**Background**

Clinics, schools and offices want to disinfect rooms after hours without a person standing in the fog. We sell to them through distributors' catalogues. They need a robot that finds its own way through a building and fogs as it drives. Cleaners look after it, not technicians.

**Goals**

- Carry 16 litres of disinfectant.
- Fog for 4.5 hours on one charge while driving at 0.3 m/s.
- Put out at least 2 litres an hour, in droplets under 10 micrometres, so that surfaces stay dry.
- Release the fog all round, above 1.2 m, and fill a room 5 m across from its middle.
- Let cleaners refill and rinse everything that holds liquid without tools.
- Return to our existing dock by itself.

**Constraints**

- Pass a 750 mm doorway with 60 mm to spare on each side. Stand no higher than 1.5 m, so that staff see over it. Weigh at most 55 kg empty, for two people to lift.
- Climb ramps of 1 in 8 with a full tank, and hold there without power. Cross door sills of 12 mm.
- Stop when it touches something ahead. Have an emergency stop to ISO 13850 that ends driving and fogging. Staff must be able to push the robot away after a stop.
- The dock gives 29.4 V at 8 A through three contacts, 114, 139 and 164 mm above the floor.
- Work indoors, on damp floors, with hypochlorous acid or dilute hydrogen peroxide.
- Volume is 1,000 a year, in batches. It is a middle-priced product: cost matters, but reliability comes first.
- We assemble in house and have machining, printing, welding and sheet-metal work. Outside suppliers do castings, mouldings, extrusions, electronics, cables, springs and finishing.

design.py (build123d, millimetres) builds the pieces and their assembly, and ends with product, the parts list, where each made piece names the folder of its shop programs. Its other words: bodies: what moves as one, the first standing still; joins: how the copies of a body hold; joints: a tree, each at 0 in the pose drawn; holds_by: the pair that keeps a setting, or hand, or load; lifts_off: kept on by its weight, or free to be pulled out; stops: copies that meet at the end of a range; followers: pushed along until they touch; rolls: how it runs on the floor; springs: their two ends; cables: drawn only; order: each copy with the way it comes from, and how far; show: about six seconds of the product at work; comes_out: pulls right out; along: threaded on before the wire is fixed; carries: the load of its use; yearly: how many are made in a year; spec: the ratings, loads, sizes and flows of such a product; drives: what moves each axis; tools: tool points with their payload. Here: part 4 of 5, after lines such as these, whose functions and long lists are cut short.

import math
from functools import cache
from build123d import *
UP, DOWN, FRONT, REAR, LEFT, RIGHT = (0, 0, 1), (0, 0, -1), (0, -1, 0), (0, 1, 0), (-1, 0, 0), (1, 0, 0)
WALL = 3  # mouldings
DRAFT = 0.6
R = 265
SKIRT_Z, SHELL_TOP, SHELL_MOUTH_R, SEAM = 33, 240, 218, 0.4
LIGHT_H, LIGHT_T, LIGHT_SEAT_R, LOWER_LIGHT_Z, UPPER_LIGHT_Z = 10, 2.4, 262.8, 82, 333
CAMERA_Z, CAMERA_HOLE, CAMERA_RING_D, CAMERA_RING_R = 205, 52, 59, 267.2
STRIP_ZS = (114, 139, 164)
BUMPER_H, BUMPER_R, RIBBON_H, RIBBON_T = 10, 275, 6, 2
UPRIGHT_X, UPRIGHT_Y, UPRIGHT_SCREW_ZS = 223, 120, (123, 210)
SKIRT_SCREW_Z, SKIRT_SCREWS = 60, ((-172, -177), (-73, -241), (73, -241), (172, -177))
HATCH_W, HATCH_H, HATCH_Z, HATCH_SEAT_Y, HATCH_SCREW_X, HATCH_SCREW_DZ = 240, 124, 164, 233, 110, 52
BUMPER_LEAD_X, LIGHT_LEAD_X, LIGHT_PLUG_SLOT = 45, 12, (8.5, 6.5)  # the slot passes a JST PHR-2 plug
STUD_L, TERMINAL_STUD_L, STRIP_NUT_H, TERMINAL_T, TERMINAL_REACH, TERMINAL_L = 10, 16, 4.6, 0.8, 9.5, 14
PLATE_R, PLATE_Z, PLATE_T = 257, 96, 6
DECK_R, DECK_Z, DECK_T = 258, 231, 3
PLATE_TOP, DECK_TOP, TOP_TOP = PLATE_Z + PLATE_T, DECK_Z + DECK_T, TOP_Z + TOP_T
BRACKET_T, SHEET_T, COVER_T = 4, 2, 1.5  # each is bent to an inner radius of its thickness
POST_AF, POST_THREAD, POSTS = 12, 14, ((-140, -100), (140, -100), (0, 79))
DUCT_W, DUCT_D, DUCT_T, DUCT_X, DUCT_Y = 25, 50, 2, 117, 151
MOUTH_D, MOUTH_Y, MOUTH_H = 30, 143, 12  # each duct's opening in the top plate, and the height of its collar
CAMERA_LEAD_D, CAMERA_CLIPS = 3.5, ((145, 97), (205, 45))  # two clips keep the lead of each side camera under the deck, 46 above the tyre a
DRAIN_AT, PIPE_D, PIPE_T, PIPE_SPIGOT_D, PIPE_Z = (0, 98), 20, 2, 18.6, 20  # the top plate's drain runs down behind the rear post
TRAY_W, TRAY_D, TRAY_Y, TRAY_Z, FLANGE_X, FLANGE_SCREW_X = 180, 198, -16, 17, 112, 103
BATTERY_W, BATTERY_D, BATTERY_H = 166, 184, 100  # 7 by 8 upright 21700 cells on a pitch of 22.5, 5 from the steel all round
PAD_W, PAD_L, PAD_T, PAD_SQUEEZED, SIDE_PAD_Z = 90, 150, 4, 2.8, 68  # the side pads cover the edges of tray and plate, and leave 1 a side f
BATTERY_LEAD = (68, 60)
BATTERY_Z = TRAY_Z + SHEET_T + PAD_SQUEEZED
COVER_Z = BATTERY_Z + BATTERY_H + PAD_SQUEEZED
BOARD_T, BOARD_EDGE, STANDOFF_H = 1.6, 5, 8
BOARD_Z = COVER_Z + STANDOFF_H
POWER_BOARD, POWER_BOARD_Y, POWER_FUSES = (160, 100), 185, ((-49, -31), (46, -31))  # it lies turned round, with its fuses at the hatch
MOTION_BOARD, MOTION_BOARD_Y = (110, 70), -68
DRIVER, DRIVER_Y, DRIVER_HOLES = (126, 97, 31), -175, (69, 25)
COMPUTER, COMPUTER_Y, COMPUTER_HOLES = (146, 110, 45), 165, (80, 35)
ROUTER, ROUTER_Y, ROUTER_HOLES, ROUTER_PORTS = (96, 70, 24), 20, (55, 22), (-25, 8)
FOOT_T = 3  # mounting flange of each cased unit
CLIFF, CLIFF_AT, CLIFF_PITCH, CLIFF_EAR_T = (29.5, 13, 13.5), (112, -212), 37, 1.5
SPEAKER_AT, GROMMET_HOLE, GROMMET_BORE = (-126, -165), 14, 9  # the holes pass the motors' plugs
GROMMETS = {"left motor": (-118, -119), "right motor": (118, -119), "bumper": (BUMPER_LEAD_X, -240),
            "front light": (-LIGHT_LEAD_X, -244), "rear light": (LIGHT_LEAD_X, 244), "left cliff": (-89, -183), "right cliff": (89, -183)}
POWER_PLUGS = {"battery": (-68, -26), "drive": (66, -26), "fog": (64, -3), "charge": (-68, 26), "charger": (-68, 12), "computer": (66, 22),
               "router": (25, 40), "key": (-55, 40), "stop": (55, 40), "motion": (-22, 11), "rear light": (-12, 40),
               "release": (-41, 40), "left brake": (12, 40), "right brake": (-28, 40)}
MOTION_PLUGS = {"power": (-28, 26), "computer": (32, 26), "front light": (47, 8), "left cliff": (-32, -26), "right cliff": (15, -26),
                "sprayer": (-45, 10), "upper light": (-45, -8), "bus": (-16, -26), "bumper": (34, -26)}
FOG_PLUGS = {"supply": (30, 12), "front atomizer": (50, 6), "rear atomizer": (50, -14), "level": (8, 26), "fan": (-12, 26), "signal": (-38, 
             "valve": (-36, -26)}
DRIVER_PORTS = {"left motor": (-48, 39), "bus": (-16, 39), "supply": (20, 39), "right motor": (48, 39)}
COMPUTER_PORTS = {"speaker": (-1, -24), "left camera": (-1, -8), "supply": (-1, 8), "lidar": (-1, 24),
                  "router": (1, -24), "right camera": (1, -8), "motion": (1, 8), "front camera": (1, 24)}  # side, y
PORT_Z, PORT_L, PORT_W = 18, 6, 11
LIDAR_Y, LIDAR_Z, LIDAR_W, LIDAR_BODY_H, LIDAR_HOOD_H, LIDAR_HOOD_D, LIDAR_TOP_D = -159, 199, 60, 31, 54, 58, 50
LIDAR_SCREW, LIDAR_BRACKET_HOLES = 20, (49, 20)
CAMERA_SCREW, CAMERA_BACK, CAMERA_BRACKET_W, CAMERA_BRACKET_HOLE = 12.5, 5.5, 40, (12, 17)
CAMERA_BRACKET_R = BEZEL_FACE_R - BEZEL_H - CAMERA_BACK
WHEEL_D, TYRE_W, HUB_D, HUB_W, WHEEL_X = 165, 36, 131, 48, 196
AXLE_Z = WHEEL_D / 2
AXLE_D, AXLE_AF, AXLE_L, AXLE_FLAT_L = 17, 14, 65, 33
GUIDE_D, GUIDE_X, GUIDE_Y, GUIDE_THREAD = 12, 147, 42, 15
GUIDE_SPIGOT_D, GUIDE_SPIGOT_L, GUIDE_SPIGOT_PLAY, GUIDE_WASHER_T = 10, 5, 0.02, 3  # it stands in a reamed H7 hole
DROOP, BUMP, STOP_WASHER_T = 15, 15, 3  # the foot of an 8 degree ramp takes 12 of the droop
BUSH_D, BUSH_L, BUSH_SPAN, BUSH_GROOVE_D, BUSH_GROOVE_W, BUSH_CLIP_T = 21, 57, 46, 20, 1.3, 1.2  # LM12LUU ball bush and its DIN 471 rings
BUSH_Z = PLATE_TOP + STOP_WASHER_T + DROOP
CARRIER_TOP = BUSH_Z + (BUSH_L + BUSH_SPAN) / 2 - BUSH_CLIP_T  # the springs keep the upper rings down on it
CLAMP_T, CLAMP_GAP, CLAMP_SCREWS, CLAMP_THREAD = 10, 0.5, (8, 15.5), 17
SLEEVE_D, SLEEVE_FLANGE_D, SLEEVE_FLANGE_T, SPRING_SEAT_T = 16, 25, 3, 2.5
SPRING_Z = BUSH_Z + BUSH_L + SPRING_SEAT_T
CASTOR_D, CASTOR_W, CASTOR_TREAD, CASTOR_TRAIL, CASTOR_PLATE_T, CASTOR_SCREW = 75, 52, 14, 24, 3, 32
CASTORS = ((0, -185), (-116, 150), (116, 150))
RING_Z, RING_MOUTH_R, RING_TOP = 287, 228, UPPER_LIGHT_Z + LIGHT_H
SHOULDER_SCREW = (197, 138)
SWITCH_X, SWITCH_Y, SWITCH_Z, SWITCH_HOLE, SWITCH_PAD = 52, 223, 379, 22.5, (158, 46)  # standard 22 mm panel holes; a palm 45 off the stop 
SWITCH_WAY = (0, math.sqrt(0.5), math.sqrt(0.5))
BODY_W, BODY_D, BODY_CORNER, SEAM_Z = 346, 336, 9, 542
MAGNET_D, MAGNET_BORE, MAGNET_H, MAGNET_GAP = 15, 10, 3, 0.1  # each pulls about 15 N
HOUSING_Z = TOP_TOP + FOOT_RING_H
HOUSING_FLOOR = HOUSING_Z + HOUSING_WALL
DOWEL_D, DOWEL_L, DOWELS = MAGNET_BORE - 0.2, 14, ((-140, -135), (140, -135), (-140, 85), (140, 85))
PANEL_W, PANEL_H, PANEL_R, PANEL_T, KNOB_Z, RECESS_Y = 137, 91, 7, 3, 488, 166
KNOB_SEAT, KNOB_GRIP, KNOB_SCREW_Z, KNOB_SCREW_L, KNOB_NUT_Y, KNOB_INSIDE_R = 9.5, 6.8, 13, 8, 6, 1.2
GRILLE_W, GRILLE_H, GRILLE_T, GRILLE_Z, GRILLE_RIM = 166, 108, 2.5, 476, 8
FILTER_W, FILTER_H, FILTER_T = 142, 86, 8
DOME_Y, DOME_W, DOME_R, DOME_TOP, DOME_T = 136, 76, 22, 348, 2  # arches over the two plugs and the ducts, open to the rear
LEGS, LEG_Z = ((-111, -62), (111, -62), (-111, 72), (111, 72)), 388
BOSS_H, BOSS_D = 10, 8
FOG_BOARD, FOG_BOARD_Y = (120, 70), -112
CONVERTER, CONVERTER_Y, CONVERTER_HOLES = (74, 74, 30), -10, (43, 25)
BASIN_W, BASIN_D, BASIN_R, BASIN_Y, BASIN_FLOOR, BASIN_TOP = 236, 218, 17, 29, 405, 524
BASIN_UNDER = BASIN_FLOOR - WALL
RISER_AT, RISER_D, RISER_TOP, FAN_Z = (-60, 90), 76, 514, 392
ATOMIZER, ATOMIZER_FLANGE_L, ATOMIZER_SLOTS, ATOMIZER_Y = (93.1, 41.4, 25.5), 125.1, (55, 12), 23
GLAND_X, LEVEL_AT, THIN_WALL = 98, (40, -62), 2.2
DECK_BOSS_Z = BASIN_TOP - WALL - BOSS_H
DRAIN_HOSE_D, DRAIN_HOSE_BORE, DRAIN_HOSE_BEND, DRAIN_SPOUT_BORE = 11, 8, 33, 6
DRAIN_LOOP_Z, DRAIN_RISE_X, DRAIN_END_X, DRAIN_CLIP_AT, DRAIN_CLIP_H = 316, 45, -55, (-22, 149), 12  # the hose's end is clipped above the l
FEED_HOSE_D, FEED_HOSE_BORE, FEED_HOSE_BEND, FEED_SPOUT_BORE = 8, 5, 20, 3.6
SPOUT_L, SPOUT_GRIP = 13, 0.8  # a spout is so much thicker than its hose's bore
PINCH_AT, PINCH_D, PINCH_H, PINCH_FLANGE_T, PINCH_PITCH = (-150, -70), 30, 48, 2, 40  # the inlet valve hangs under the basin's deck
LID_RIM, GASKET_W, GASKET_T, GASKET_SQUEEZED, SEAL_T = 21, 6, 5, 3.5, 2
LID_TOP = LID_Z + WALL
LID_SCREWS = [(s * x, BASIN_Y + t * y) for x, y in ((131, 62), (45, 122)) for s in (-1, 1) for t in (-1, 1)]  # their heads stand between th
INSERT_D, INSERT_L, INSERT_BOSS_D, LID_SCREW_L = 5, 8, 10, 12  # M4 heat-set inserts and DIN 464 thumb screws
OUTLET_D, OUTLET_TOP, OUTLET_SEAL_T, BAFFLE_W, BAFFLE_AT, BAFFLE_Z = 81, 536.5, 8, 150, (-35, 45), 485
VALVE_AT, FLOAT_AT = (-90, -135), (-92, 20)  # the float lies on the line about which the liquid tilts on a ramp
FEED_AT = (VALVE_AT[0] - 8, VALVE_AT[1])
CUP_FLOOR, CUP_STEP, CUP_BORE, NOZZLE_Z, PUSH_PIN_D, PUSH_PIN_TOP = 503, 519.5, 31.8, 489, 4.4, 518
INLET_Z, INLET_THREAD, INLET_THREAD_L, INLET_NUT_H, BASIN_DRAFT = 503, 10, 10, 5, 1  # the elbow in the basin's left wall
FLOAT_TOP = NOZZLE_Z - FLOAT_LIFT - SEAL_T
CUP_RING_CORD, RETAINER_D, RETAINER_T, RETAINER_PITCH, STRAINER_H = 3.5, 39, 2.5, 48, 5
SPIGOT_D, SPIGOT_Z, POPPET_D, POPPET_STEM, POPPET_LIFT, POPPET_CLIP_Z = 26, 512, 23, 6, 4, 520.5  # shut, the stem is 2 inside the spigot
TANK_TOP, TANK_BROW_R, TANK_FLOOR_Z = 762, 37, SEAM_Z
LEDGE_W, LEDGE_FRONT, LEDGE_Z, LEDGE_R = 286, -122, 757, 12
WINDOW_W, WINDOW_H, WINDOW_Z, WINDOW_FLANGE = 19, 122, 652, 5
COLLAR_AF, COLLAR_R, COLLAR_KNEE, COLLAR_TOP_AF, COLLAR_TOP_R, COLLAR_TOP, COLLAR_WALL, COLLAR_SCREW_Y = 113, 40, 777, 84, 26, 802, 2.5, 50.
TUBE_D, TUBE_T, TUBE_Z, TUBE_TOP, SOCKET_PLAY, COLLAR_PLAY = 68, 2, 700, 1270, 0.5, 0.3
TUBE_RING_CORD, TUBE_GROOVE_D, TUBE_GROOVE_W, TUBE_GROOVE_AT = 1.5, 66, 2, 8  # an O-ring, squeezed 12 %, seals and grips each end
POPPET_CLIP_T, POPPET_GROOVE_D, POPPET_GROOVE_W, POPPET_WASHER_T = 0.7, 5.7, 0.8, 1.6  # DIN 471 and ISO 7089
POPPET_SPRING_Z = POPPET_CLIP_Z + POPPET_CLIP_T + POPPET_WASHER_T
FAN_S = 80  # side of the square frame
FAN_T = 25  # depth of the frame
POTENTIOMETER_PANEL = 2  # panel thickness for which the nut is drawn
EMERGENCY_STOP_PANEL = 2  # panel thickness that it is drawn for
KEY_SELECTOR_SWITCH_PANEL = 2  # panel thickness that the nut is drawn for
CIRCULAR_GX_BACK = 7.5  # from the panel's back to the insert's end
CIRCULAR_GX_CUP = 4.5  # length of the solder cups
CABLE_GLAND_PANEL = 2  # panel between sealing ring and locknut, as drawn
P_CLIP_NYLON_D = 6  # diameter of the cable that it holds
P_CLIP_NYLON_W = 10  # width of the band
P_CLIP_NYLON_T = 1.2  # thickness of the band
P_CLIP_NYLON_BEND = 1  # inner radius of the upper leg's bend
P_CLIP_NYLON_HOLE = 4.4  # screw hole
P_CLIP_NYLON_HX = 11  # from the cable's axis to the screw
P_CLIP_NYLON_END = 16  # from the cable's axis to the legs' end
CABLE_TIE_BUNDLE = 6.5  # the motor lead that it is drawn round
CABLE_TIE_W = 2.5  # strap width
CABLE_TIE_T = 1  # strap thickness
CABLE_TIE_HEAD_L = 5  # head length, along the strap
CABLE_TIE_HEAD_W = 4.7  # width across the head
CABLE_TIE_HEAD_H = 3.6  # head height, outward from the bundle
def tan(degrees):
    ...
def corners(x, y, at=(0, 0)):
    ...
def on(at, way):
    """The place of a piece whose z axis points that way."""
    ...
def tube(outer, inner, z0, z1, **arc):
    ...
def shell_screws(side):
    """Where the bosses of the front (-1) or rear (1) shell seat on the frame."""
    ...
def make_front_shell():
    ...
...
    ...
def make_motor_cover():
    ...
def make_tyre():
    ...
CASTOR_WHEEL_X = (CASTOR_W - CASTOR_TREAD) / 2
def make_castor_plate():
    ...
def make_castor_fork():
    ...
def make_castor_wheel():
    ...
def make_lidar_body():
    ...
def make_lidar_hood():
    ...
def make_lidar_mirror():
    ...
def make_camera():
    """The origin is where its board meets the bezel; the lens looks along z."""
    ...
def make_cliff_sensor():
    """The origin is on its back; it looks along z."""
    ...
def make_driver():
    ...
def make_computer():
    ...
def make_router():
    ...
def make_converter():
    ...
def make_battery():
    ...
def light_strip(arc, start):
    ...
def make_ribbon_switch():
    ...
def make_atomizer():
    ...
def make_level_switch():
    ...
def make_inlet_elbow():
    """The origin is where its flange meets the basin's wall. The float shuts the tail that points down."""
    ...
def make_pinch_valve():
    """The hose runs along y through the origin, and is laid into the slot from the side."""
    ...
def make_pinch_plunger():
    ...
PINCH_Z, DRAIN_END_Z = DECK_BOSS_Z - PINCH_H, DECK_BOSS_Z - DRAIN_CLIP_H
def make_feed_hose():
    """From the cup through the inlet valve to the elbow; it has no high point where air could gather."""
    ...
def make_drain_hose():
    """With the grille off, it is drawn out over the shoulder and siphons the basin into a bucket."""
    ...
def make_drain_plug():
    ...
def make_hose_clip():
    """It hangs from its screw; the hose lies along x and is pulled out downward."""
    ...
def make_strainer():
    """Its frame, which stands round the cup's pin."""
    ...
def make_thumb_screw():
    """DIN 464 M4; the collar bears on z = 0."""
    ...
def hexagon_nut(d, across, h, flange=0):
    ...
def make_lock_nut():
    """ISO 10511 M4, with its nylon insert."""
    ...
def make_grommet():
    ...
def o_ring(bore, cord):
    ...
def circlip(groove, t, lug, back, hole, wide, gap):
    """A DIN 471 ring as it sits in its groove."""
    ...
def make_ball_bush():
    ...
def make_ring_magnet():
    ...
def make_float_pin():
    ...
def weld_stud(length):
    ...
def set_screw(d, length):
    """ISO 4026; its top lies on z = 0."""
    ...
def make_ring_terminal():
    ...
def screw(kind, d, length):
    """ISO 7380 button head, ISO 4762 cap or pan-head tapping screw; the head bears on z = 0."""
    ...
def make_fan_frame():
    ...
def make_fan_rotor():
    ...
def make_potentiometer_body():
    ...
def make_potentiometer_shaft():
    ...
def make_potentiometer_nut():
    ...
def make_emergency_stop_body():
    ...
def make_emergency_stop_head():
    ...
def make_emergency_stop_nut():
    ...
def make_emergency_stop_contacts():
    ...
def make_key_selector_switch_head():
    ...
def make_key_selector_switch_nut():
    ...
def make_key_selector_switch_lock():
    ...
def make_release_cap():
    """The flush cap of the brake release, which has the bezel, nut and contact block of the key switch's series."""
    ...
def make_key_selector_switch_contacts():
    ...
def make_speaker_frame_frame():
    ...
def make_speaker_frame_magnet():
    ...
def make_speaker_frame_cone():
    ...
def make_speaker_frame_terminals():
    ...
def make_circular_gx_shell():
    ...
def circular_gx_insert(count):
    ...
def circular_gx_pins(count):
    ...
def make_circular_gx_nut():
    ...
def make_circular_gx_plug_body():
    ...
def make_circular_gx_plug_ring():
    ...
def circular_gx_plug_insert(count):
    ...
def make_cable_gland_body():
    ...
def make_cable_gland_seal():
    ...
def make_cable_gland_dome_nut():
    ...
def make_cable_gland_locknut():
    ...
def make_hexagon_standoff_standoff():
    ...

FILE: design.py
def p_clip(cable):
    r, b = cable / 2 + P_CLIP_NYLON_T / 2, P_CLIP_NYLON_BEND + P_CLIP_NYLON_T / 2  # to the middle of the band: the loop, the upper leg's bend
    zl, zu = r + P_CLIP_NYLON_T / 2, 1.5 * P_CLIP_NYLON_T + 0.2
    fall = math.asin((zl - zu - b) / (r + b))
    xb = (r + b) * math.cos(fall)
    deg = math.degrees(fall)
    with BuildPart() as band:
        with BuildLine(Plane.XZ) as path:
            Line((P_CLIP_NYLON_END, P_CLIP_NYLON_T / 2), (0, P_CLIP_NYLON_T / 2))
            CenterArc((0, zl), r, -90, -270 - deg)
            CenterArc((xb, zu + b), b, 180 - deg, 90 + deg)
            Line((xb, zu), (P_CLIP_NYLON_END, zu))
        with BuildSketch(Plane(origin=(P_CLIP_NYLON_END, 0, P_CLIP_NYLON_T / 2), x_dir=(0, 1, 0), z_dir=(-1, 0, 0))):
            Rectangle(P_CLIP_NYLON_W, P_CLIP_NYLON_T)
        sweep(path=path.line)
        with Locations((P_CLIP_NYLON_HX, 0)):
            Cylinder(P_CLIP_NYLON_HOLE / 2, 10, mode=Mode.SUBTRACT)
        fillet(band.edges().filter_by(Axis.Z).group_by(Axis.X)[-1], 0.4 * P_CLIP_NYLON_W)  # the legs' rounded ends
    return band.part


def cable_tie(bundle):
    r = bundle / 2
    with BuildPart() as tie:
        with Locations((-r - CABLE_TIE_T / 2, 0, -r - CABLE_TIE_HEAD_H / 2)):
            Box(CABLE_TIE_HEAD_L, CABLE_TIE_HEAD_W, CABLE_TIE_HEAD_H)
            fillet(tie.edges().filter_by(Axis.Z), CABLE_TIE_HEAD_L / 5)
            fillet(tie.faces().sort_by(Axis.Z)[0].edges(), CABLE_TIE_T / 3)
            Box(CABLE_TIE_T * 2, CABLE_TIE_W + 0.6, CABLE_TIE_HEAD_H, mode=Mode.SUBTRACT)  # the slot for the tail
            Box(CABLE_TIE_T, CABLE_TIE_W, CABLE_TIE_HEAD_H)  # the tail, cut flush
        with BuildSketch(Plane.XZ):  # the strap leaves the head sideways and comes back down into it
            Circle(r + CABLE_TIE_T)
            with Locations((-(r + CABLE_TIE_T) / 2, -(r + CABLE_TIE_T) / 2)):
                Rectangle(r + CABLE_TIE_T, r + CABLE_TIE_T)
            Circle(r, mode=Mode.SUBTRACT)
            with Locations((-r / 2, -r / 2)):
                Rectangle(r, r, mode=Mode.SUBTRACT)
        extrude(amount=CABLE_TIE_W / 2, both=True)
    return tie.part


# ---------------------------------------------------------------- places

SIDES = (("left", -1), ("right", 1))
WHEEL_PLACES = [Rot(0, 0, turn) * Location(Plane((WHEEL_X, 0, AXLE_Z), x_dir=REAR, z_dir=RIGHT)) for turn in (180, 0)]
CARRIER_PLACES = [Pos(s * GUIDE_X, 0, AXLE_Z) for _, s in SIDES]
SPRUNG = [(s * GUIDE_X, t * GUIDE_Y) for _, s in SIDES for t in (-1, 1)]
CLAMP_Z = AXLE_Z - AXLE_AF / 2 - CLAMP_T
UPRIGHT_PLACES = [Rot(0, 0, turn) * Pos(s * UPRIGHT_X, -UPRIGHT_Y, PLATE_TOP + UPRIGHT_H / 2) * Rot(0, 90 - 90 * s, 0) for turn in (0, 180) for s in (-1, 1)]
STUD_PLACES = [Location(Plane(Vector(0, 0, z) + Vector(way) * R, x_dir=UP, z_dir=-Vector(way))) for z in STRIP_ZS for way in STUD_WAYS]
NUT_PLACES = [place * Pos(0, 0, WALL + 0.07) for place in STUD_PLACES]
TERMINAL_PLACES = [place * Pos(TERMINAL_REACH / 2, 0, STRIP_NUT_H) for place in NUT_PLACES[::2]]  # between two nuts, so that no plastic is in the contact
DUCTS = [(s * DUCT_X, DUCT_Y) for _, s in SIDES]
LEAD_CLIP_PLACES = [Pos(s * x, y, DECK_Z) * Rot(180, 0, 90 + 90 * s) for x, y in LEAD_CLIPS for _, s in SIDES]
SIDE_PAD_PLACES = [Location(Plane(Vector(0, TRAY_Y, SIDE_PAD_Z) - Vector(way) * (across / 2 - SHEET_T), x_dir=UP, z_dir=way))
                   for way, across in ((LEFT, TRAY_W), (RIGHT, TRAY_W), (FRONT, TRAY_D), (REAR, TRAY_D))]
LEAD_CLIP_UNDER, M4_WASHER_T = DECK_Z - 2 * P_CLIP_NYLON_T - 0.2, 0.8
TIE_PLACES = [Pos(*GROMMETS[f"{side} motor"], PLATE_TOP + 1.5 + CABLE_TIE_HEAD_W / 2) * Rot(0, 0, 225 + 45 * s) * Rot(-90, 0, 0) for side, s in SIDES]
STOP_PLACE, RELEASE_PLACE, KEY_PLACE = (Location(Plane((s * SWITCH_X, SWITCH_Y, SWITCH_Z), x_dir=LEFT, z_dir=SWITCH_WAY)) for s in (1, 0, -1))
PANEL_PLACE = Location(Plane((0, -RECESS_Y, KNOB_Z), x_dir=RIGHT, z_dir=FRONT))
KNOB_PLACE = PANEL_PLACE * Rot(0, 0, -90)
KNOB_SCREW_PLACE = KNOB_PLACE * Location(Plane((0, 0, PANEL_T + 1 + KNOB_SCREW_Z), x_dir=UP, z_dir=REAR))
GRILLE_PLACE = Location(Plane((0, RECESS_Y, GRILLE_Z), x_dir=LEFT, z_dir=REAR))
WINDOW_PLACE = Pos(0, WALL - BODY_D / 2, SEAM_Z) * Rot(90 - DRAFT, 0, 0) * Pos(0, WINDOW_Z - SEAM_Z, 0)
SPEAKER_PLACE = Pos(*SPEAKER_AT, PLATE_Z) * Rot(180, 0, 0)
CLIFF_PLACES = [Pos(s * CLIFF_AT[0], CLIFF_AT[1], PLATE_Z) * Rot(180, 0, 0) for _, s in SIDES]
FAN_PLACE = Pos(*RISER_AT, FAN_Z) * Rot(0, 180, 0)
SIGNAL_SOCKET, POWER_SOCKET = (Pos(s * DUCT_X, DOME_Y, DOME_TOP) * Rot(180, 0, 0) for _, s in SIDES)
SIGNAL_PLUG, POWER_PLUG = (place * Pos(0, 0, 1) for place in (SIGNAL_SOCKET, POWER_SOCKET))
SIGNAL_PINS, POWER_PINS = 5, 4  # so that neither plug fits the other's socket
GLAND_PLACES = [Pos(GLAND_X, s * ATOMIZER_Y, BASIN_UNDER) * Rot(180, 0, 0) for s in (-1, 1)]  # dome nuts below, where a spanner swings
BOSS_TOP, ATOMIZER_Z = HOUSING_FLOOR + BOSS_H, BASIN_FLOOR + BOSS_H
FEED_TIE_PLACES = [Pos(*FEED_AT, CUP_FLOOR - WALL - SPOUT_L / 2) * Rot(90, 0, 0), INLET_PLACE * Pos(-INLET_THREAD_L - SPOUT_L / 2, 0, 0) * Rot(0, 0, 90)]


def upright(piece, points, z):
    return [Pos(x, y, z) * piece for x, y in points]


def hanging(piece, points, z):
    return [Pos(x, y, z) * Rot(180, 0, 0) * piece for x, y in points]


def each(places, piece):
    return [place * piece for place in places]


if __name__ == "__main__":
    bearing_places = [place * Pos(0, 0, z) for place in WHEEL_PLACES for z in (BEARING_Z, -HUB_INSIDE)]
    camera_places = [place * Pos(0, -CAMERA_BACK, 0) * Rot(90, 0, 0) for place in CAMERA_PLACES]
    bush_clip = circlip(BUSH_GROOVE_D, BUSH_CLIP_T, 4.1, 2.7, 2, 4, 3.6)
    standoff, board_screw = flat_ring(4.2, 3, STANDOFF_H), screw("ISO7380", 3, 6)
    assembly = Compound(children=[
        make_main_plate(),  # Main plate-1
        *upright(make_castor_plate(), CASTORS, PLATE_Z),  # Castor plate
        *upright(make_castor_fork(), CASTORS, PLATE_Z),  # Castor fork
        *each([Pos(x + s * CASTOR_WHEEL_X, y + CASTOR_TRAIL, CASTOR_D / 2) * Rot(0, 90, 0) for x, y in CASTORS for s in (-1, 1)], make_castor_wheel()),  # Castor wheel
        *hanging(screw("ISO7380", 5, 8), CASTOR_SCREWS, PLATE_Z - CASTOR_PLATE_T),  # Castor screw
        make_battery_tray(),  # Battery tray-1
        *hanging(screw("ISO7380", 5, 8), TRAY_SCREWS, PLATE_Z - SHEET_T),  # Tray screw
        *upright(make_skirt_bracket(), SKIRT_SCREWS, SKIRT_SCREW_Z),  # Skirt bracket
        *hanging(screw("ISO7380", 5, 10), SKIRT_BRACKET_SCREWS, PLATE_Z - BRACKET_T),  # Skirt bracket screw
        SPEAKER_PLACE * make_speaker_frame_frame(),  # Speaker frame-1
        SPEAKER_PLACE * make_speaker_frame_magnet(),  # Speaker magnet-1
        SPEAKER_PLACE * make_speaker_frame_cone(),  # Speaker cone-1
        SPEAKER_PLACE * make_speaker_frame_terminals(),  # Speaker terminals-1
        *hanging(screw("ISO7380", 3, 6), SPEAKER_SCREWS, PLATE_Z - 0.8),  # Speaker screw
        *each(CLIFF_PLACES, make_cliff_sensor()),  # Cliff sensor
        *hanging(screw("ISO7380", 3, 6), CLIFF_SCREWS, PLATE_Z - CLIFF_EAR_T),  # Cliff sensor screw
        *upright(make_grommet(), GROMMETS.values(), PLATE_Z),  # Cable bushing
        *each(UPRIGHT_PLACES, make_upright()),  # Upright
        *hanging(screw("ISO7380", 4, 10), UPRIGHT_SCREWS, PLATE_Z),  # Upright screw
        *upright(make_guide(), SPRUNG, PLATE_TOP - GUIDE_SPIGOT_L),  # Guide
        *hanging(flat_ring(17, 6.4, GUIDE_WASHER_T), SPRUNG, PLATE_Z),  # Guide washer
        *hanging(screw("ISO7380", 6, 16), SPRUNG, PLATE_Z - GUIDE_WASHER_T),  # Guide foot screw
        *upright(flat_ring(24, GUIDE_D - 0.5, STOP_WASHER_T), SPRUNG, PLATE_TOP),  # Droop stop
        *each(CARRIER_PLACES, make_carrier()),  # Carrier
        *upright(make_ball_bush(), SPRUNG, BUSH_Z),  # Ball bush
        *upright(bush_clip, SPRUNG, CARRIER_TOP),  # Upper bush clip
        *upright(bush_clip, SPRUNG, BUSH_Z + (BUSH_L - BUSH_SPAN) / 2),  # Lower bush clip
        *each(WHEEL_PLACES, make_motor_axle()),  # Motor axle
        *each(WHEEL_PLACES, make_motor_stator()),  # Motor stator
        *each([place * Rot(turn, 0, 0) * Pos(0, 0, STACK_HALF) for place in WHEEL_PLACES for turn in (0, 180)], make_motor_windings()),  # Motor windings
        *each(WHEEL_PLACES, make_motor_encoder()),  # Motor encoder
        *each(WHEEL_PLACES, make_motor_encoder_ring()),  # Motor encoder ring
        *each(WHEEL_PLACES, make_motor_brake_coil()),  # Motor brake coil
        *each(WHEEL_PLACES, make_motor_brake_armature()),  # Motor brake armature
        *each(WHEEL_PLACES, make_motor_brake_lining()),  # Motor brake lining
        *each(bearing_places, make_motor_bearing_inner()),  # Motor bearing inner ring
        *each(bearing_places, make_motor_bearing_outer()),  # Motor bearing outer ring
        *each(WHEEL_PLACES, make_motor_magnets()),  # Motor magnet ring
        *each(WHEEL_PLACES, make_motor_hub()),  # Motor hub
        *each(WHEEL_PLACES, make_motor_cover()),  # Motor cover
        *each(WHEEL_PLACES, make_tyre()),  # Tyre
        *upright(make_axle_clamp(), [(s * GUIDE_X, 0) for _, s in SIDES], CLAMP_Z),  # Axle clamp
        *hanging(screw("ISO4762", 6, 25), [p for _, s in SIDES for p in corners(*CLAMP_SCREWS, (s * GUIDE_X, 0))], CLAMP_Z),  # Clamp screw
        *upright(flat_ring(24, 13, SPRING_SEAT_T), SPRUNG, BUSH_Z + BUSH_L),  # Spring seat
        *upright(make_spring(), SPRUNG, SPRING_Z),  # Spring
        *hanging(make_stop_sleeve(), SPRUNG, DECK_Z),  # Stop sleeve
        *each([Pos(0, TRAY_Y, z) for z in (TRAY_Z + SHEET_T, COVER_Z - PAD_T)] + SIDE_PAD_PLACES, make_battery_pad()),  # Battery pad
        Pos(0, TRAY_Y, BATTERY_Z) * make_battery(),  # Battery-1
        make_battery_cover(),  # Battery cover-1
        *upright(standoff, COVER_STANDOFFS, COVER_Z) + upright(standoff, POWER_BOARD_SCREWS, SHELF_Z),  # Board standoff
        *upright(screw("ISO7380", 5, 8), COVER_SCREWS, PLATE_TOP + COVER_T),  # Cover screw
        Pos(0, POWER_BOARD_Y, POWER_BOARD_Z) * Rot(0, 0, 180) * make_power_board(),  # Power board-1
        Pos(0, MOTION_BOARD_Y, BOARD_Z) * make_motion_board(),  # Motion board-1
        *upright(board_screw, MOTION_BOARD_SCREWS, BOARD_Z + BOARD_T) + upright(board_screw, POWER_BOARD_SCREWS, POWER_BOARD_Z + BOARD_T),  # Board screw
        Pos(0, DRIVER_Y, PLATE_TOP) * make_driver(),  # Wheel driver-1
        Pos(0, COMPUTER_Y, PLATE_TOP) * make_computer(),  # Computer-1
        *upright(screw("ISO7380", 4, 8), DRIVER_SCREWS + COMPUTER_SCREWS, PLATE_TOP + FOOT_T),  # Unit screw
        *each(TIE_PLACES, cable_tie(CABLE_TIE_BUNDLE)),  # Cable tie
        *upright(make_hexagon_standoff_standoff(), PILLARS, PLATE_TOP),  # Shelf pillar
        *hanging(screw("ISO7380", 4, 12), PILLARS, PLATE_Z),  # Pillar screw
        make_shelf(),  # Shelf-1
        *upright(screw("ISO7380", 4, 8), PILLARS, SHELF_TOP),  # Shelf screw
        Pos(0, ROUTER_Y, BOARD_Z) * make_router(),  # Router-1
        *upright(screw("ISO7380", 3, 8), ROUTER_SCREWS, BOARD_Z + FOOT_T),  # Router screw
        make_deck(),  # Deck-1
        *upright(make_duct(), DUCTS, DECK_TOP),  # Cable duct
        *hanging(make_duct_grommet(), DUCTS, DECK_Z),  # Duct grommet
        *each(LEAD_CLIP_PLACES[:2], p_clip(P_CLIP_NYLON_D)),  # Lead clip
        *each(LEAD_CLIP_PLACES[2:], p_clip(CAMERA_LEAD_D)),  # Camera lead clip
        *upright(screw("ISO7380", 4, 12), LEAD_CLIP_SCREWS, DECK_TOP),  # Lead clip screw
        *hanging(flat_ring(9, 4.3, M4_WASHER_T), LEAD_CLIP_SCREWS, LEAD_CLIP_UNDER),  # Lead clip washer
        *hanging(make_lock_nut(), LEAD_CLIP_SCREWS, LEAD_CLIP_UNDER - M4_WASHER_T),  # Lead clip nut
        *upright(make_post(), POSTS, DECK_TOP),  # Post
        *hanging(screw("ISO7380", 6, 12), POSTS, DECK_Z),  # Post foot screw
        Pos(0, LIDAR_Y, LIDAR_Z) * make_lidar_bracket(),  # Lidar bracket-1
        Pos(0, LIDAR_Y, LIDAR_Z) * make_lidar_body(),  # Lidar body-1
        Pos(0, LIDAR_Y, LIDAR_Z + LIDAR_BODY_H) * make_lidar_hood(),  # Lidar hood-1
        Pos(0, LIDAR_Y, LIDAR_Z + LIDAR_BODY_H) * make_lidar_mirror(),  # Lidar mirror-1
        *hanging(screw("ISO7380", 3, 6), corners(LIDAR_SCREW, LIDAR_SCREW, (0, LIDAR_Y)), LIDAR_Z - SHEET_T),  # Lidar screw
        *each(CAMERA_PLACES, make_camera_bracket()),  # Camera bracket
        *each(camera_places, make_camera()),  # Camera
        *each(camera_places, make_bezel()),  # Camera bezel
        *each([place * on((x, SHEET_T, z), REAR) for place in CAMERA_PLACES for x, z in corners(CAMERA_SCREW, CAMERA_SCREW)], screw("TAPPING", 2.9, 16)),  # Camera screw
        *hanging(screw("ISO7380", 3, 5), LIDAR_BRACKET_SCREWS + CAMERA_BRACKET_SCREWS, DECK_Z - SHEET_T),  # Sensor bracket screw
        *upright(screw("ISO7380", 4, 8), UPRIGHT_SCREWS, DECK_TOP),  # Deck screw
        *upright(screw("ISO7380", 6, 16), SPRUNG, DECK_TOP),  # Guide head screw
        make_front_shell(),  # Front shell-1
        *each([Pos(0, 0, z) for z in STRIP_ZS], make_charging_strip()),  # Charging strip
        *each(STUD_PLACES[1::2], weld_stud(STUD_L)),  # Strip stud
        *each(STUD_PLACES[::2], weld_stud(TERMINAL_STUD_L)),  # Terminal stud
        *each(NUT_PLACES, hexagon_nut(4, 7, STRIP_NUT_H, 12)),  # Strip nut
        *each(TERMINAL_PLACES, make_ring_terminal()),  # Ring terminal
        *each([place * Pos(0, 0, STRIP_NUT_H + TERMINAL_T) for place in NUT_PLACES[::2]], make_lock_nut()),  # Terminal nut
        make_rear_shell(),  # Rear shell-1
        *each([on((x, y + side * WALL, z), (0, side, 0)) for side in (-1, 1) for x, y, z in shell_screws(side)], screw("ISO7380", 4, 8)),  # Shell screw
        make_hatch(),  # Hatch-1
        *each([on((x, HATCH_SEAT_Y + 2, z), REAR) for x, z in HATCH_SCREWS], screw("TAPPING", 3.5, 13)),  # Hatch screw
        Pos(0, 0, SKIRT_Z + BUMPER_H / 2) * make_ribbon_switch(),  # Ribbon switch-1
        make_bumper(),  # Bumper-1
        *each([Pos(0, 0, LOWER_LIGHT_Z) * Rot(0, 0, turn) for turn in (180, 0)], light_strip(179.8, 0.1)),  # Lower light strip
        Pos(0, 0, UPPER_LIGHT_Z) * light_strip(358, 91),  # Upper light strip-1
        make_top_plate(),  # Top plate-1
        *upright(make_duct_collar(), [(x, MOUTH_Y) for x, _ in DUCTS], TOP_TOP),  # Duct collar
        Pos(*DRAIN_AT, PIPE_Z) * make_drain_pipe(),  # Drain pipe-1
        make_upper_ring(),  # Upper ring-1
        *upright(make_hexagon_standoff_standoff(), corners(*SHOULDER_SCREW), TOP_TOP),  # Shoulder pillar
        *hanging(screw("ISO7380", 4, 16), corners(*SHOULDER_SCREW), RING_Z),  # Ring screw
        *upright(screw("ISO7380", 6, 16), POSTS, TOP_TOP),  # Post head screw
        make_shoulder(),  # Shoulder-1
        STOP_PLACE * make_emergency_stop_body(),  # Emergency stop body-1
        STOP_PLACE * make_emergency_stop_head(),  # Emergency stop head-1
        STOP_PLACE * Pos(0, 0, EMERGENCY_STOP_PANEL - WALL) * make_emergency_stop_nut(),  # Emergency stop nut-1
        STOP_PLACE * make_emergency_stop_contacts(),  # Emergency stop contacts-1
        KEY_PLACE * make_key_selector_switch_head(),  # Key switch head-1
        KEY_PLACE * make_key_selector_switch_lock(),  # Key switch lock-1
        KEY_PLACE * Pos(0, 0, KEY_SELECTOR_SWITCH_PANEL - WALL) * make_key_selector_switch_nut(),  # Key switch nut-1
        KEY_PLACE * make_key_selector_switch_contacts(),  # Key switch contacts-1
        RELEASE_PLACE * make_key_selector_switch_head(),  # Brake release head-1
        RELEASE_PLACE * make_release_cap(),  # Brake release button-1
        RELEASE_PLACE * Pos(0, 0, KEY_SELECTOR_SWITCH_PANEL - WALL) * make_key_selector_switch_nut(),  # Brake release nut-1
        RELEASE_PLACE * make_key_selector_switch_contacts(),  # Brake release contacts-1
        *upright(screw("ISO7380", 4, 10), corners(*SHOULDER_SCREW), SHOULDER_SEAT + WALL),  # Shoulder screw
        make_housing(),  # Sprayer housing-1
        *upright(make_dowel(), DOWELS, HOUSING_Z),  # Dowel
        *upright(screw("ISO7380", 5, 12), DOWELS, HOUSING_FLOOR),  # Dowel screw
        *upright(make_ring_magnet(), DOWELS, TOP_TOP + MAGNET_GAP),  # Ring magnet
        SIGNAL_SOCKET * make_circular_gx_shell(),  # Signal socket shell-1
        SIGNAL_SOCKET * circular_gx_insert(SIGNAL_PINS),  # Signal socket insert-1
        SIGNAL_SOCKET * circular_gx_pins(SIGNAL_PINS),  # Signal socket pins-1
        SIGNAL_SOCKET * make_circular_gx_nut(),  # Signal socket nut-1
        SIGNAL_PLUG * make_circular_gx_plug_body(),  # Signal plug body-1
        SIGNAL_PLUG * circular_gx_plug_insert(SIGNAL_PINS),  # Signal plug insert-1
        SIGNAL_PLUG * make_circular_gx_plug_ring(),  # Signal plug ring-1
        POWER_SOCKET * make_circular_gx_shell(),  # Power socket shell-1
        POWER_SOCKET * circular_gx_insert(POWER_PINS),  # Power socket insert-1
        POWER_SOCKET * circular_gx_pins(POWER_PINS),  # Power socket pins-1
        POWER_SOCKET * make_circular_gx_nut(),  # Power socket nut-1
        POWER_PLUG * make_circular_gx_plug_body(),  # Power plug body-1
        POWER_PLUG * circular_gx_plug_insert(POWER_PINS),  # Power plug insert-1
        POWER_PLUG * make_circular_gx_plug_ring(),  # Power plug ring-1
        Pos(0, FOG_BOARD_Y, BOSS_TOP) * make_fog_board(),  # Fog board-1
        *upright(screw("TAPPING", 2.9, 9.5), HOUSING_BOSSES[:4], BOSS_TOP + BOARD_T),  # Fog board screw
        Pos(0, CONVERTER_Y, BOSS_TOP) * make_converter(),  # Step up converter-1
        *upright(screw("TAPPING", 2.9, 9.5), HOUSING_BOSSES[4:], BOSS_TOP + FOOT_T),  # Converter screw
        PANEL_PLACE * make_panel(),  # Knob panel-1
        KNOB_PLACE * make_potentiometer_body(),  # Potentiometer body-1
        KNOB_PLACE * make_potentiometer_shaft(),  # Potentiometer shaft-1
        KNOB_PLACE * Pos(0, 0, PANEL_T - POTENTIOMETER_PANEL) * make_potentiometer_nut(),  # Potentiometer nut-1
        KNOB_PLACE * Pos(0, 0, PANEL_T + 1) * make_knob(),  # Knob-1
        KNOB_SCREW_PLACE * Pos(0, 0, KNOB_NUT_Y) * Rot(0, 180, 0) * hexagon_nut(3, 5.5, 2.4),  # Knob nut-1
        KNOB_SCREW_PLACE * Pos(0, 0, KNOB_FLAT + KNOB_SCREW_L) * set_screw(3, KNOB_SCREW_L),  # Knob screw-1
        GRILLE_PLACE * make_grille(),  # Air inlet grille-1

        GRILLE_PLACE * Pos(0, 0, -FILTER_T) * make_air_filter(),  # Air filter-1
        make_basin(),  # Basin-1
        *each(GLAND_PLACES, make_cable_gland_body()),  # Gland body
        *each(GLAND_PLACES, make_cable_gland_seal()),  # Gland seal
        *each(GLAND_PLACES, make_cable_gland_dome_nut()),  # Gland dome nut
        *each([place * Pos(0, 0, CABLE_GLAND_PANEL - WALL) for place in GLAND_PLACES], make_cable_gland_locknut()),  # Gland locknut
        Pos(*LEVEL_AT, BASIN_FLOOR) * make_level_switch(),  # Level switch-1
        Pos(*LEVEL_AT, BASIN_UNDER) * Rot(180, 0, 0) * hexagon_nut(8, 13, 4),  # Level switch nut-1
        *upright(make_atomizer(), [(0, -ATOMIZER_Y), (0, ATOMIZER_Y)], ATOMIZER_Z),  # Atomizer
        *upright(screw("TAPPING", 3.5, 9.5), ATOMIZER_SCREWS, ATOMIZER_Z + 0.8),  # Atomizer screw
        FAN_PLACE * make_fan_frame(),  # Fan frame-1
        FAN_PLACE * make_fan_rotor(),  # Fan rotor-1
        *hanging(screw("TAPPING", 3.5, 32), FAN_SCREWS, FAN_Z - FAN_T),  # Fan screw
        INLET_PLACE * make_inlet_elbow(),  # Inlet elbow-1
        INLET_PLACE * on((-WALL, 0, 0), LEFT) * hexagon_nut(INLET_THREAD, 14, INLET_NUT_H),  # Inlet elbow nut-1
        Pos(*PINCH_AT, PINCH_Z) * make_pinch_valve(),  # Inlet valve body-1
        Pos(*PINCH_AT, PINCH_Z) * make_pinch_plunger(),  # Inlet valve plunger-1
        Pos(*DRAIN_CLIP_AT, DECK_BOSS_Z) * make_hose_clip(),  # Drain hose clip-1
        *hanging(screw("TAPPING", 3.5, 9.5), PINCH_SCREWS + [DRAIN_CLIP_AT], DECK_BOSS_Z - PINCH_FLANGE_T),  # Fitting screw
        make_feed_hose(),  # Feed hose-1
        *each(FEED_TIE_PLACES, cable_tie(FEED_HOSE_D)),  # Feed hose tie
        make_drain_hose(),  # Drain hose-1
        Pos(*DRAIN_AT, BASIN_UNDER - SPOUT_L / 2) * Rot(90, 0, 0) * cable_tie(DRAIN_HOSE_D),  # Drain hose tie-1
        on((DRAIN_END_X, DRAIN_CLIP_AT[1], DRAIN_END_Z), LEFT) * make_drain_plug(),  # Drain plug-1
        Pos(*FLOAT_AT, FLOAT_PIN_Z) * make_float_pin(),  # Float pin-1
        Pos(*FLOAT_AT, FLOAT_TOP) * make_float(),  # Float-1
        Pos(*FLOAT_AT, FLOAT_TOP) * make_float_pad(),  # Float pad-1
        Pos(0, BASIN_Y, BASIN_TOP) * make_lid_gasket(),  # Lid gasket-1
        make_basin_lid(),  # Basin lid-1
        *upright(tube(INSERT_D, 4, -INSERT_L, 0), LID_SCREWS, BASIN_TOP),  # Lid insert
        *upright(make_thumb_screw(), LID_SCREWS, LID_TOP),  # Lid screw
        Pos(*VALVE_AT, CUP_FLOOR) * make_strainer(),  # Strainer-1
        Pos(*VALVE_AT, CUP_STEP + CUP_RING_CORD / 2) * o_ring(SPIGOT_D, CUP_RING_CORD),  # Spigot O ring-1
        Pos(*VALVE_AT, BASIN_TOP) * make_retainer(),  # Seal retainer-1
        *upright(screw("TAPPING", 2.9, 9.5), RETAINER_SCREWS, BASIN_TOP + RETAINER_T),  # Retainer screw
        Pos(0, 0, TANK_FLOOR_Z - OUTLET_SEAL_T) * make_outlet_seal(),  # Outlet seal-1
        *hanging(screw("TAPPING", 3.5, 13), LEGS, LEG_Z - WALL),  # Basin screw
        make_tank(),  # Tank-1
        WINDOW_PLACE * make_window(),  # Level window-1
        make_collar(),  # Collar-1
        *hanging(screw("TAPPING", 3.5, 13), [(0, -COLLAR_SCREW_Y), (0, COLLAR_SCREW_Y)], LEDGE_Z - WALL),  # Collar screw
        make_tank_floor(),  # Tank floor-1
        Pos(*VALVE_AT, PUSH_PIN_TOP) * make_poppet(),  # Poppet-1
        Pos(*VALVE_AT, PUSH_PIN_TOP + POPPET_HEAD - SEAL_T) * make_poppet_seal(),  # Poppet seal-1
        Pos(*VALVE_AT, POPPET_SPRING_Z) * make_poppet_spring(),  # Poppet spring-1
        Pos(*VALVE_AT, POPPET_CLIP_Z + POPPET_CLIP_T) * flat_ring(12, 6.4, POPPET_WASHER_T),  # Poppet washer-1
        Pos(*VALVE_AT, POPPET_CLIP_Z) * circlip(POPPET_GROOVE_D, POPPET_CLIP_T, 2.7, 1.3, 1.2, 2.4, 1.5),  # Poppet clip-1
        Pos(0, 0, TUBE_Z) * make_mist_tube(),  # Mist tube-1
        *each([Pos(0, 0, TUBE_Z + z) for z in TUBE_GROOVES], o_ring(TUBE_GROOVE_D, TUBE_RING_CORD)),  # Tube O ring
        make_nozzle_body(),  # Nozzle body-1
        make_nozzle_cap(),  # Nozzle cap-1
        make_left_cover(),  # Left tank cover-1
        make_right_cover(),  # Right tank cover-1
    ])


# ---------------------------------------------------------------- cables

BOARD_TOP, FOG_BOARD_TOP, PORT_LEVEL = BOARD_Z + BOARD_T, BOSS_TOP + BOARD_T, PLATE_TOP + PORT_Z
DUCT_REAR = MOUTH_Y + 8  # the leads from the shoulder come down here, under the sprayer base's arches
BLACK_LEAD, GREY_LEAD, RED_LEAD = "black rubber", "#8b9096 plastic", "#c0281e plastic"


def way_through(d, points, body="frame"):
    """Straight runs between the points; each corner is rounded to three diameters."""
    points = [Vector(p) for p in points]
    ways = [(b - a).normalized() for a, b in zip(points, points[1:])]
    stations = [(points[0], ways[0])]
    for corner, before, after in zip(points[1:], ways, ways[1:]):
        reach = 3.1 * d * tan(before.get_angle(after) / 2)
        stations += [(corner - before * reach, before), (corner + after * reach, after)]
    return [[body, [round(v, 2) for v in at], [round(v, 3) for v in way]] for at, way in stations + [(points[-1], ways[-1])]]


def lead(d, finish, *points):
    return {"d": d, "finish": finish, "through": way_through(d, points)}


def plug(plugs, y0, z0, turned_round=False):
    """Gives the two points by which a lead rises from a named plug to height z."""
    s = -1 if turned_round else 1
    return lambda name, z: [(s * plugs[name][0], y0 + s * plugs[name][1], level) for level in (z0, z)]


power = plug(POWER_PLUGS, POWER_BOARD_Y, POWER_BOARD_Z + BOARD_T, turned_round=True)
motion, fog = plug(MOTION_PLUGS, MOTION_BOARD_Y, BOARD_TOP), plug(FOG_PLUGS, FOG_BOARD_Y, FOG_BOARD_TOP)
driver = plug(DRIVER_PORTS, DRIVER_Y, PLATE_TOP + DRIVER[2] + PORT_L - 2)


def computer(name, x, y, z):
    """From a port sideways to the lane at x, along the floor to y, and up to z."""
    s, dy = COMPUTER_PORTS[name]
    start = [(s * (COMPUTER[0] / 2 + PORT_L - 2), COMPUTER_Y + dy, PORT_LEVEL), (s * x, COMPUTER_Y + dy, PORT_LEVEL)]
    return start + [(s * x, y, PORT_LEVEL)] * (y != COMPUTER_Y + dy) + [(s * x, y, z)] * (z != PORT_LEVEL)


def motor_lead(side, s):
    """It leaves the axle, hangs in a loop that follows the suspension, and rises through the plate."""
    x, y = GROMMETS[f"{side} motor"]
    end = s * (WHEEL_X - AXLE_L)
    sprung = way_through(6.5, [(s * (WHEEL_X - 8), 0, AXLE_Z), (end - s * 20.2, 0, AXLE_Z), (end - s * 20.2, 0, AXLE_Z - 22)], f"{side} carrier")[:-1]
    fixed = way_through(6.5, [(x, y, PLATE_Z - 12), (x, y, 165), *driver(f"{side} motor", 165)[::-1]])
    return {"d": 6.5, "finish": BLACK_LEAD, "through": sprung + [["frame", [x - s * 4, y / 2, 27], FRONT]] + fixed}


def charge_lead(place, lane, finish):
    start = (place * Pos(TERMINAL_REACH / 2, 0, TERMINAL_T)).position
    turn = (place * Pos(TERMINAL_REACH / 2, 0, 26)).position
    (x, y, z), (_, _, level) = power("charge", 197)
    side = x + 20 + 1.5 * lane
    return lead(3.5, finish, start, turn, (side, turn.Y, turn.Z), (side, turn.Y, level), (side, 130, level), (x + lane, y, level), (x + lane, y, z))


def drip_loop(x):
    """A lead dips behind the sprayer base, so that what runs along it drops on the top plate, and climbs over the collar into the duct."""
    return [(x, 205, TOP_TOP + 8), (x, DUCT_REAR, TOP_TOP + 38)]


def switch_lead(d, place, entry, s, name, z):
    start, turn = ((place * Pos(0, y, entry)).position for y in (-17, -36))
    x = s * (DUCT_X - 4)
    return lead(d, GREY_LEAD, start, turn, (s * 78, 230, TOP_TOP + 8), *drip_loop(x), (x, DUCT_REAR, z), (-s * 20, DUCT_REAR, z), *power(name, z)[::-1])


def release_lead():
    start, turn = ((RELEASE_PLACE * Pos(0, y, -37)).position for y in (-17, -36))
    x, level = DUCT_X + 4, 203
    return lead(4, GREY_LEAD, start, turn, (30, 244, TOP_TOP + 8), (88, 238, TOP_TOP + 8), *drip_loop(x), (x, DUCT_REAR, level), (60, 156, level), *power("release", level)[::-1])


def brake_lead(side, s):
    """The brake's two cores leave the motor's plug, and pass the driver by."""
    (x, y, z), _ = driver(f"{side} motor", 0)
    level = 206
    return lead(3, BLACK_LEAD, (x - s * 3, y, z), (x - s * 16, y + 16, level), (s * 20, 60, level), (s * 20, 115, level), *power(f"{side} brake", level)[::-1])


def camera_lead(side, s):
    """It rises inboard of the wheel, and crosses over it in two clips under the deck."""
    (inner, rear), (outer, front) = CAMERA_CLIPS
    level, across = DECK_Z - P_CLIP_NYLON_T - CAMERA_LEAD_D / 2, (rear + front) / 2
    run = [(inner, rear + 23, 190), (inner, rear + 23, level), (inner, across, level), (outer, across, level), (outer, front - 20, level), (outer, 0, CAMERA_Z), (CAMERA_BACK_R, 0, CAMERA_Z)]
    return lead(CAMERA_LEAD_D, BLACK_LEAD, *computer(f"{side} camera", 104, COMPUTER_Y - 8, 190), *[(s * x, y, z) for x, y, z in run])


def sprayer_lead(s, finish, board, name, *via):
    """From the plug down the duct into a hairpin of 250 spare, which is drawn out to lift the sprayer base; then through its clip to the board."""
    x, level = s * DUCT_X, DECK_Z - P_CLIP_NYLON_T - P_CLIP_NYLON_D / 2
    hairpin = [(x, y, z) for y, z in ((DOME_Y, 135), (40, 135), (40, 175), (96, 175), (96, level))]
    return lead(P_CLIP_NYLON_D, finish, (x, DOME_Y, PLUG_END), *hairpin, *[(*at, level) for at in via], *board(name, level)[::-1])


def light_lead(board, name, side, z, *via):
    x, y = GROMMETS[name]
    return lead(4, GREY_LEAD, (x, side * LIGHT_BACK, LOWER_LIGHT_LEVEL), (x, y, LOWER_LIGHT_LEVEL), (x, y, z), *[(x, v, z) for v in via], *board(name, z)[::-1])


def cliff_lead(side, s, place):
    socket, turn = ((place * Pos(0, -CLIFF[1] / 2 - y, 4)).position for y in (6, 15))
    x, y = GROMMETS[f"{side} cliff"]
    return lead(3, GREY_LEAD, socket, turn, (x, y, 82), (x, y, 148), (x, -122, 148), *motion(f"{side} cliff", 148)[::-1])


def basin_lead(d, finish, name, *points):
    """With a loop to about 500 in all: the basin stands on the housing's rim while it is plugged. Drips fall from the loop, clear of the board."""
    return lead(d, finish, *points, *fog(name, points[-1][2])[::-1])


def atomizer_lead(s, name, z, *loop):
    """Its crimped contacts pass the gland, and are then pushed into their plug."""
    y, level = s * ATOMIZER_Y, ATOMIZER_Z + ATOMIZER[2] / 2
    return basin_lead(5, BLACK_LEAD, name, (ATOMIZER[0] / 2 + 11, y, level), (GLAND_X, y, level), (GLAND_X, y, z), *loop)


PLUG_END, SOCKET_CUPS = DOME_TOP - 15, DOME_TOP + CIRCULAR_GX_BACK + CIRCULAR_GX_CUP
CAMERA_BACK_R, LIDAR_SOCKET = CAMERA_BRACKET_R - 3, (0, LIDAR_Y + LIDAR_W / 2 + 10, LIDAR_Z + 14)
ROUTER_LEVEL, CONVERTER_LEVEL, MAIN_LEVEL = BOARD_Z + PORT_Z, BOSS_TOP + 15, DECK_Z - 9
ROUTER_SUPPLY, ROUTER_LINK = (ROUTER_PORTS[0], ROUTER_Y + ROUTER[1] / 2 + PORT_L - 2), (ROUTER[0] / 2 + PORT_L - 2, ROUTER_Y + ROUTER_PORTS[1])
SPEAKER_TAGS = (SPEAKER_PLACE * Pos(0, -23, -19.3)).position
KNOB_LUGS = (KNOB_PLACE * Pos(0, -16, -3.8)).position
LIGHT_BACK = math.sqrt(LIGHT_SEAT_R ** 2 - LIGHT_LEAD_X ** 2)
LOWER_LIGHT_LEVEL, UPPER_LIGHT_LEVEL, BUMPER_LEVEL = LOWER_LIGHT_Z + LIGHT_H / 2, UPPER_LIGHT_Z + LIGHT_H / 2, SKIRT_Z + BUMPER_H / 2

CABLES = [
    lead(8, RED_LEAD, (*BATTERY_LEAD, BATTERY_Z + BATTERY_H + 8), (*BATTERY_LEAD, MAIN_LEVEL), *power("battery", MAIN_LEVEL)[::-1]),  # 1
    lead(8, RED_LEAD, *power("drive", MAIN_LEVEL), (-40, 165, MAIN_LEVEL), (-40, 90, MAIN_LEVEL), (-58, 10, 186), *driver("supply", 186)[::-1]),  # 2
    *[motor_lead(side, s) for side, s in SIDES],  # 3, 4
    *[charge_lead(place, lane, finish) for place, lane, finish in zip(TERMINAL_PLACES, (4, 0, -4), (RED_LEAD, GREY_LEAD, BLACK_LEAD))],  # 5 to 7
    switch_lead(4, KEY_PLACE, -37, -1, "key", 214), switch_lead(4.5, STOP_PLACE, -39, 1, "stop", 209),  # 8, 9
    lead(6, GREY_LEAD, *power("motion", 200), (20, 90, 200), (10, 20, 172), *motion("power", 172)[::-1]),  # 10
    lead(4, RED_LEAD, *computer("supply", 97, COMPUTER_Y + 8, 198), *power("computer", 198)[::-1]),  # 11
    lead(4, RED_LEAD, *power("router", 198), (ROUTER_SUPPLY[0], 80, 198), (ROUTER_SUPPLY[0], 80, ROUTER_LEVEL), (*ROUTER_SUPPLY, ROUTER_LEVEL)),  # 12
    lead(4, GREY_LEAD, *motion("bus", 160), *driver("bus", 160)[::-1]),  # 13
    lead(4, GREY_LEAD, *computer("motion", 111, motion("computer", 0)[0][1], 160), *motion("computer", 160)[::-1]),  # 14
    lead(5, GREY_LEAD, *computer("router", 97, 90, PORT_LEVEL), (97, ROUTER_LINK[1], ROUTER_LEVEL), (*ROUTER_LINK, ROUTER_LEVEL)),  # 15
    lead(5, BLACK_LEAD, *computer("lidar", 111, -96, LIDAR_SOCKET[2]), (0, -96, LIDAR_SOCKET[2]), LIDAR_SOCKET),  # 16
    lead(3.5, BLACK_LEAD, *computer("front camera", 118, -70, CAMERA_Z), (118, -215, CAMERA_Z), (0, -215, CAMERA_Z), (0, -CAMERA_BACK_R, CAMERA_Z)),  # 17
    *[camera_lead(side, s) for side, s in SIDES],  # 18, 19
    lead(3, GREY_LEAD, *computer("speaker", 97, -130, PORT_LEVEL), (SPEAKER_TAGS.X, -130, SPEAKER_TAGS.Z), SPEAKER_TAGS),  # 20
    lead(4, GREY_LEAD, (BUMPER_LEAD_X, -261.1, BUMPER_LEVEL), (*GROMMETS["bumper"], BUMPER_LEVEL), (*GROMMETS["bumper"], 154), *motion("bumper", 154)[::-1]),  # 21
    light_lead(power, "rear light", 1, 204),  # 22
    lead(4, GREY_LEAD, (-LIGHT_LEAD_X, LIGHT_BACK, UPPER_LIGHT_LEVEL), (-LIGHT_LEAD_X, 246, UPPER_LIGHT_LEVEL), (-90, 232, TOP_TOP + 8), *drip_loop(-DUCT_X - 4),
         (-DUCT_X - 4, DUCT_REAR, 210), (-DUCT_X - 10, 130, 210), (-DUCT_X - 10, motion("upper light", 0)[0][1], 210), *motion("upper light", 210)[::-1]),  # 23
    sprayer_lead(1, RED_LEAD, power, "fog", (DUCT_X, 20), (-92, 20), (-92, 140)),  # 24
    sprayer_lead(-1, GREY_LEAD, motion, "sprayer", (-DUCT_X, MOTION_BOARD_Y + MOTION_PLUGS["sprayer"][1])),  # 25
    lead(6, RED_LEAD, (DUCT_X, DOME_Y, SOCKET_CUPS), (DUCT_X, DOME_Y, 384), (66, DOME_Y, 384), (66, DOME_Y, CONVERTER_LEVEL), (66, CONVERTER_Y, CONVERTER_LEVEL),
         (CONVERTER[0] / 2, CONVERTER_Y, CONVERTER_LEVEL)),  # 26
    lead(5, RED_LEAD, (30, CONVERTER_Y - CONVERTER[1] / 2, CONVERTER_LEVEL), (30, -65, CONVERTER_LEVEL), (30, -65, 362), *fog("supply", 362)[::-1]),  # 27
    lead(5, GREY_LEAD, (-DUCT_X, DOME_Y, SOCKET_CUPS), (-DUCT_X, DOME_Y, 380), (-135, 100, 380), (-135, fog("signal", 0)[0][1], 380), *fog("signal", 380)[::-1]),  # 28
    atomizer_lead(-1, "front atomizer", 360, (150, -ATOMIZER_Y, 360), (150, 85, 360), (150, 85, 325), (150, -106, 325), (88, -106, 325), (88, -106, 358)),  # 29
    atomizer_lead(1, "rear atomizer", 345, (133, ATOMIZER_Y, 345), (133, 100, 345), (133, 100, 380), (133, -126, 380)),  # 30
    basin_lead(2.8, BLACK_LEAD, "fan", (RISER_AT[0], RISER_AT[1] - FAN_S / 2, FAN_Z - 1.5), (RISER_AT[0], 30, FAN_Z - 1.5), (RISER_AT[0], 30, 322), (-150, 30, 322), (-150, -120, 322), (-150, -120, 365)),  # 31
    basin_lead(3, GREY_LEAD, "level", (*LEVEL_AT, BASIN_FLOOR - 12), (*LEVEL_AT, 376), (50, 72, 376), (-8, 72, 376), (-8, 72, 320), (-8, 45, 320), (-8, 45, 354)),  # 32
    lead(4, GREY_LEAD, KNOB_LUGS, *fog("knob", KNOB_Z)[::-1]),  # 33
    light_lead(motion, "front light", -1, 167, -75),  # 34
    *[cliff_lead(side, s, place) for (side, s), place in zip(SIDES, CLIFF_PLACES)],  # 35, 36
    *[brake_lead(side, s) for side, s in SIDES],  # 37, 38
    release_lead(),  # 39
    basin_lead(3, BLACK_LEAD, "valve", (PINCH_AT[0], PINCH_AT[1] - PINCH_D / 2, 490), (PINCH_AT[0], -100, 490), (-160, -140, 460), (-160, -140, 322), (-90, -140, 322), (-90, -140, 355)),  # 40
]

# ---------------------------------------------------------------- product

WHITE, BLACK, CHARCOAL, FRAME_PAINT, NATURAL = "#eef0f4 plastic", "#121316 plastic", "#3a3c40 plastic", "#2c2b2c paint", "#dfe3e0 plastic"
STEEL, SHEET, A4 = "mild steel S235", "steel DC01", "stainless steel 316"
MOTOR = "brushless hub motor 6.5 inch, 24 V 150 W, 4 N m, Hall sensors, 4096-count encoder and spring-applied 5 N m brake"
CASTOR = "twin-wheel castor 75, plate 78 x 78, ball swivel, 60 kg"
BUSH_CLIP = "shaft circlip DIN 471 21 x 1.2, groove 20 x 1.3"
LIDAR = "2D lidar scanner with brushless mirror motor, 270 degrees, 15 Hz, 12 V 4 W"
LIGHT, CYAN = "self-adhesive LED strip under opal polyurethane, cyan, 10 x 2.4", "#14e8d4 plastic"
SPEAKER = "full-range loudspeaker 52 x 52 x 32, 8 ohm, 5 W"
STOP = "emergency stop button 22 mm, 40 mm head, twist release, 2 NC"
KEY = "panel key switch 22 mm, 2 positions, maintained, 1 NO"
RELEASE = "flush push button 22 mm, momentary, 1 NO, 24 V 3 A, IP65"
PINCH = "solenoid pinch valve for 5 x 8 silicone hose, normally closed, 36 V 6 W"
ELBOW = "bulkhead elbow hose connector M10 x 1 for 5 mm hose, PP, with sealing washer and nut"
TIE = "cable tie 2.5 x 100, nylon, 80 N"
POT = "rotary potentiometer 16 mm, 10k linear, D shaft 20, M7"
GLAND = "cable gland M12 x 1.5, cable 3.5 to 7 mm, 10 mm entry thread, PVDF with FKM seals, IP68"
FAN = "axial fan with brushless motor 80 x 80 x 25, 12 V 2.4 W, 64 m3/h, IP55"


def made(name, material, finish, **more):
    return {name: {"folder": name.lower().replace(" ", "_"), "material": material, "finish": finish, **more}}


def unit(name, bought, material, finish, grams, **more):
    return {name: {"bought": bought, "material": material, "finish": finish, "grams": grams, **more}}


def standard(bought, *names, **more):
    return {name: {"bought": bought, **more} for name in names}


def thread(male, d, pitch, start, end):
    return [{"male": male, "d": d, "pitch": pitch, "from": [0, 0, start], "to": [0, 0, end]}]


def connector(name, pins):
    """A GX16 panel socket and its cable plug."""
    socket, cable_plug = f"GX aviation connector, 16 mm panel socket, {pins} pins, 125 V, 5 A", f"GX aviation plug GX16-{pins}, {pins} contacts, 7 mm cable, 200 V, 5 A"
    return {**unit(f"{name} socket shell", socket, "zinc alloy, nickel plated", "nickel", 9.6, threads=thread(True, 16, 1, 0, 11.5)),
            **unit(f"{name} socket insert", socket, "phenolic", "black plastic", 1.2), **unit(f"{name} socket pins", socket, "brass, silver plated", "brass", pins / 4),
            **unit(f"{name} socket nut", socket, "brass, nickel plated", "nickel", 1.4, threads=thread(False, 16, 1, 2, 4)),
            **unit(f"{name} plug body", cable_plug, "zinc alloy, nickel plated", "nickel", 15.2), **unit(f"{name} plug insert", cable_plug, "phenolic with brass contacts", "black plastic", 2.7),
            **unit(f"{name} plug ring", cable_plug, "zinc alloy, nickel plated", "nickel", 5.8, threads=thread(False, 16, 1, 3.5, 12.1))}


def copies(name, *numbers):
    """Copies 1 to n of a piece, or first to last."""
    first, last = numbers if len(numbers) == 2 else (1, numbers[0])
    return [f"{name}-{n}" for n in range(first, last + 1)]


def put(what, way=None, travel=30, **more):
    step = {"put": [what] if isinstance(what, str) else what, **more}
    return {**step, "from": way, "travel": travel} if way else step
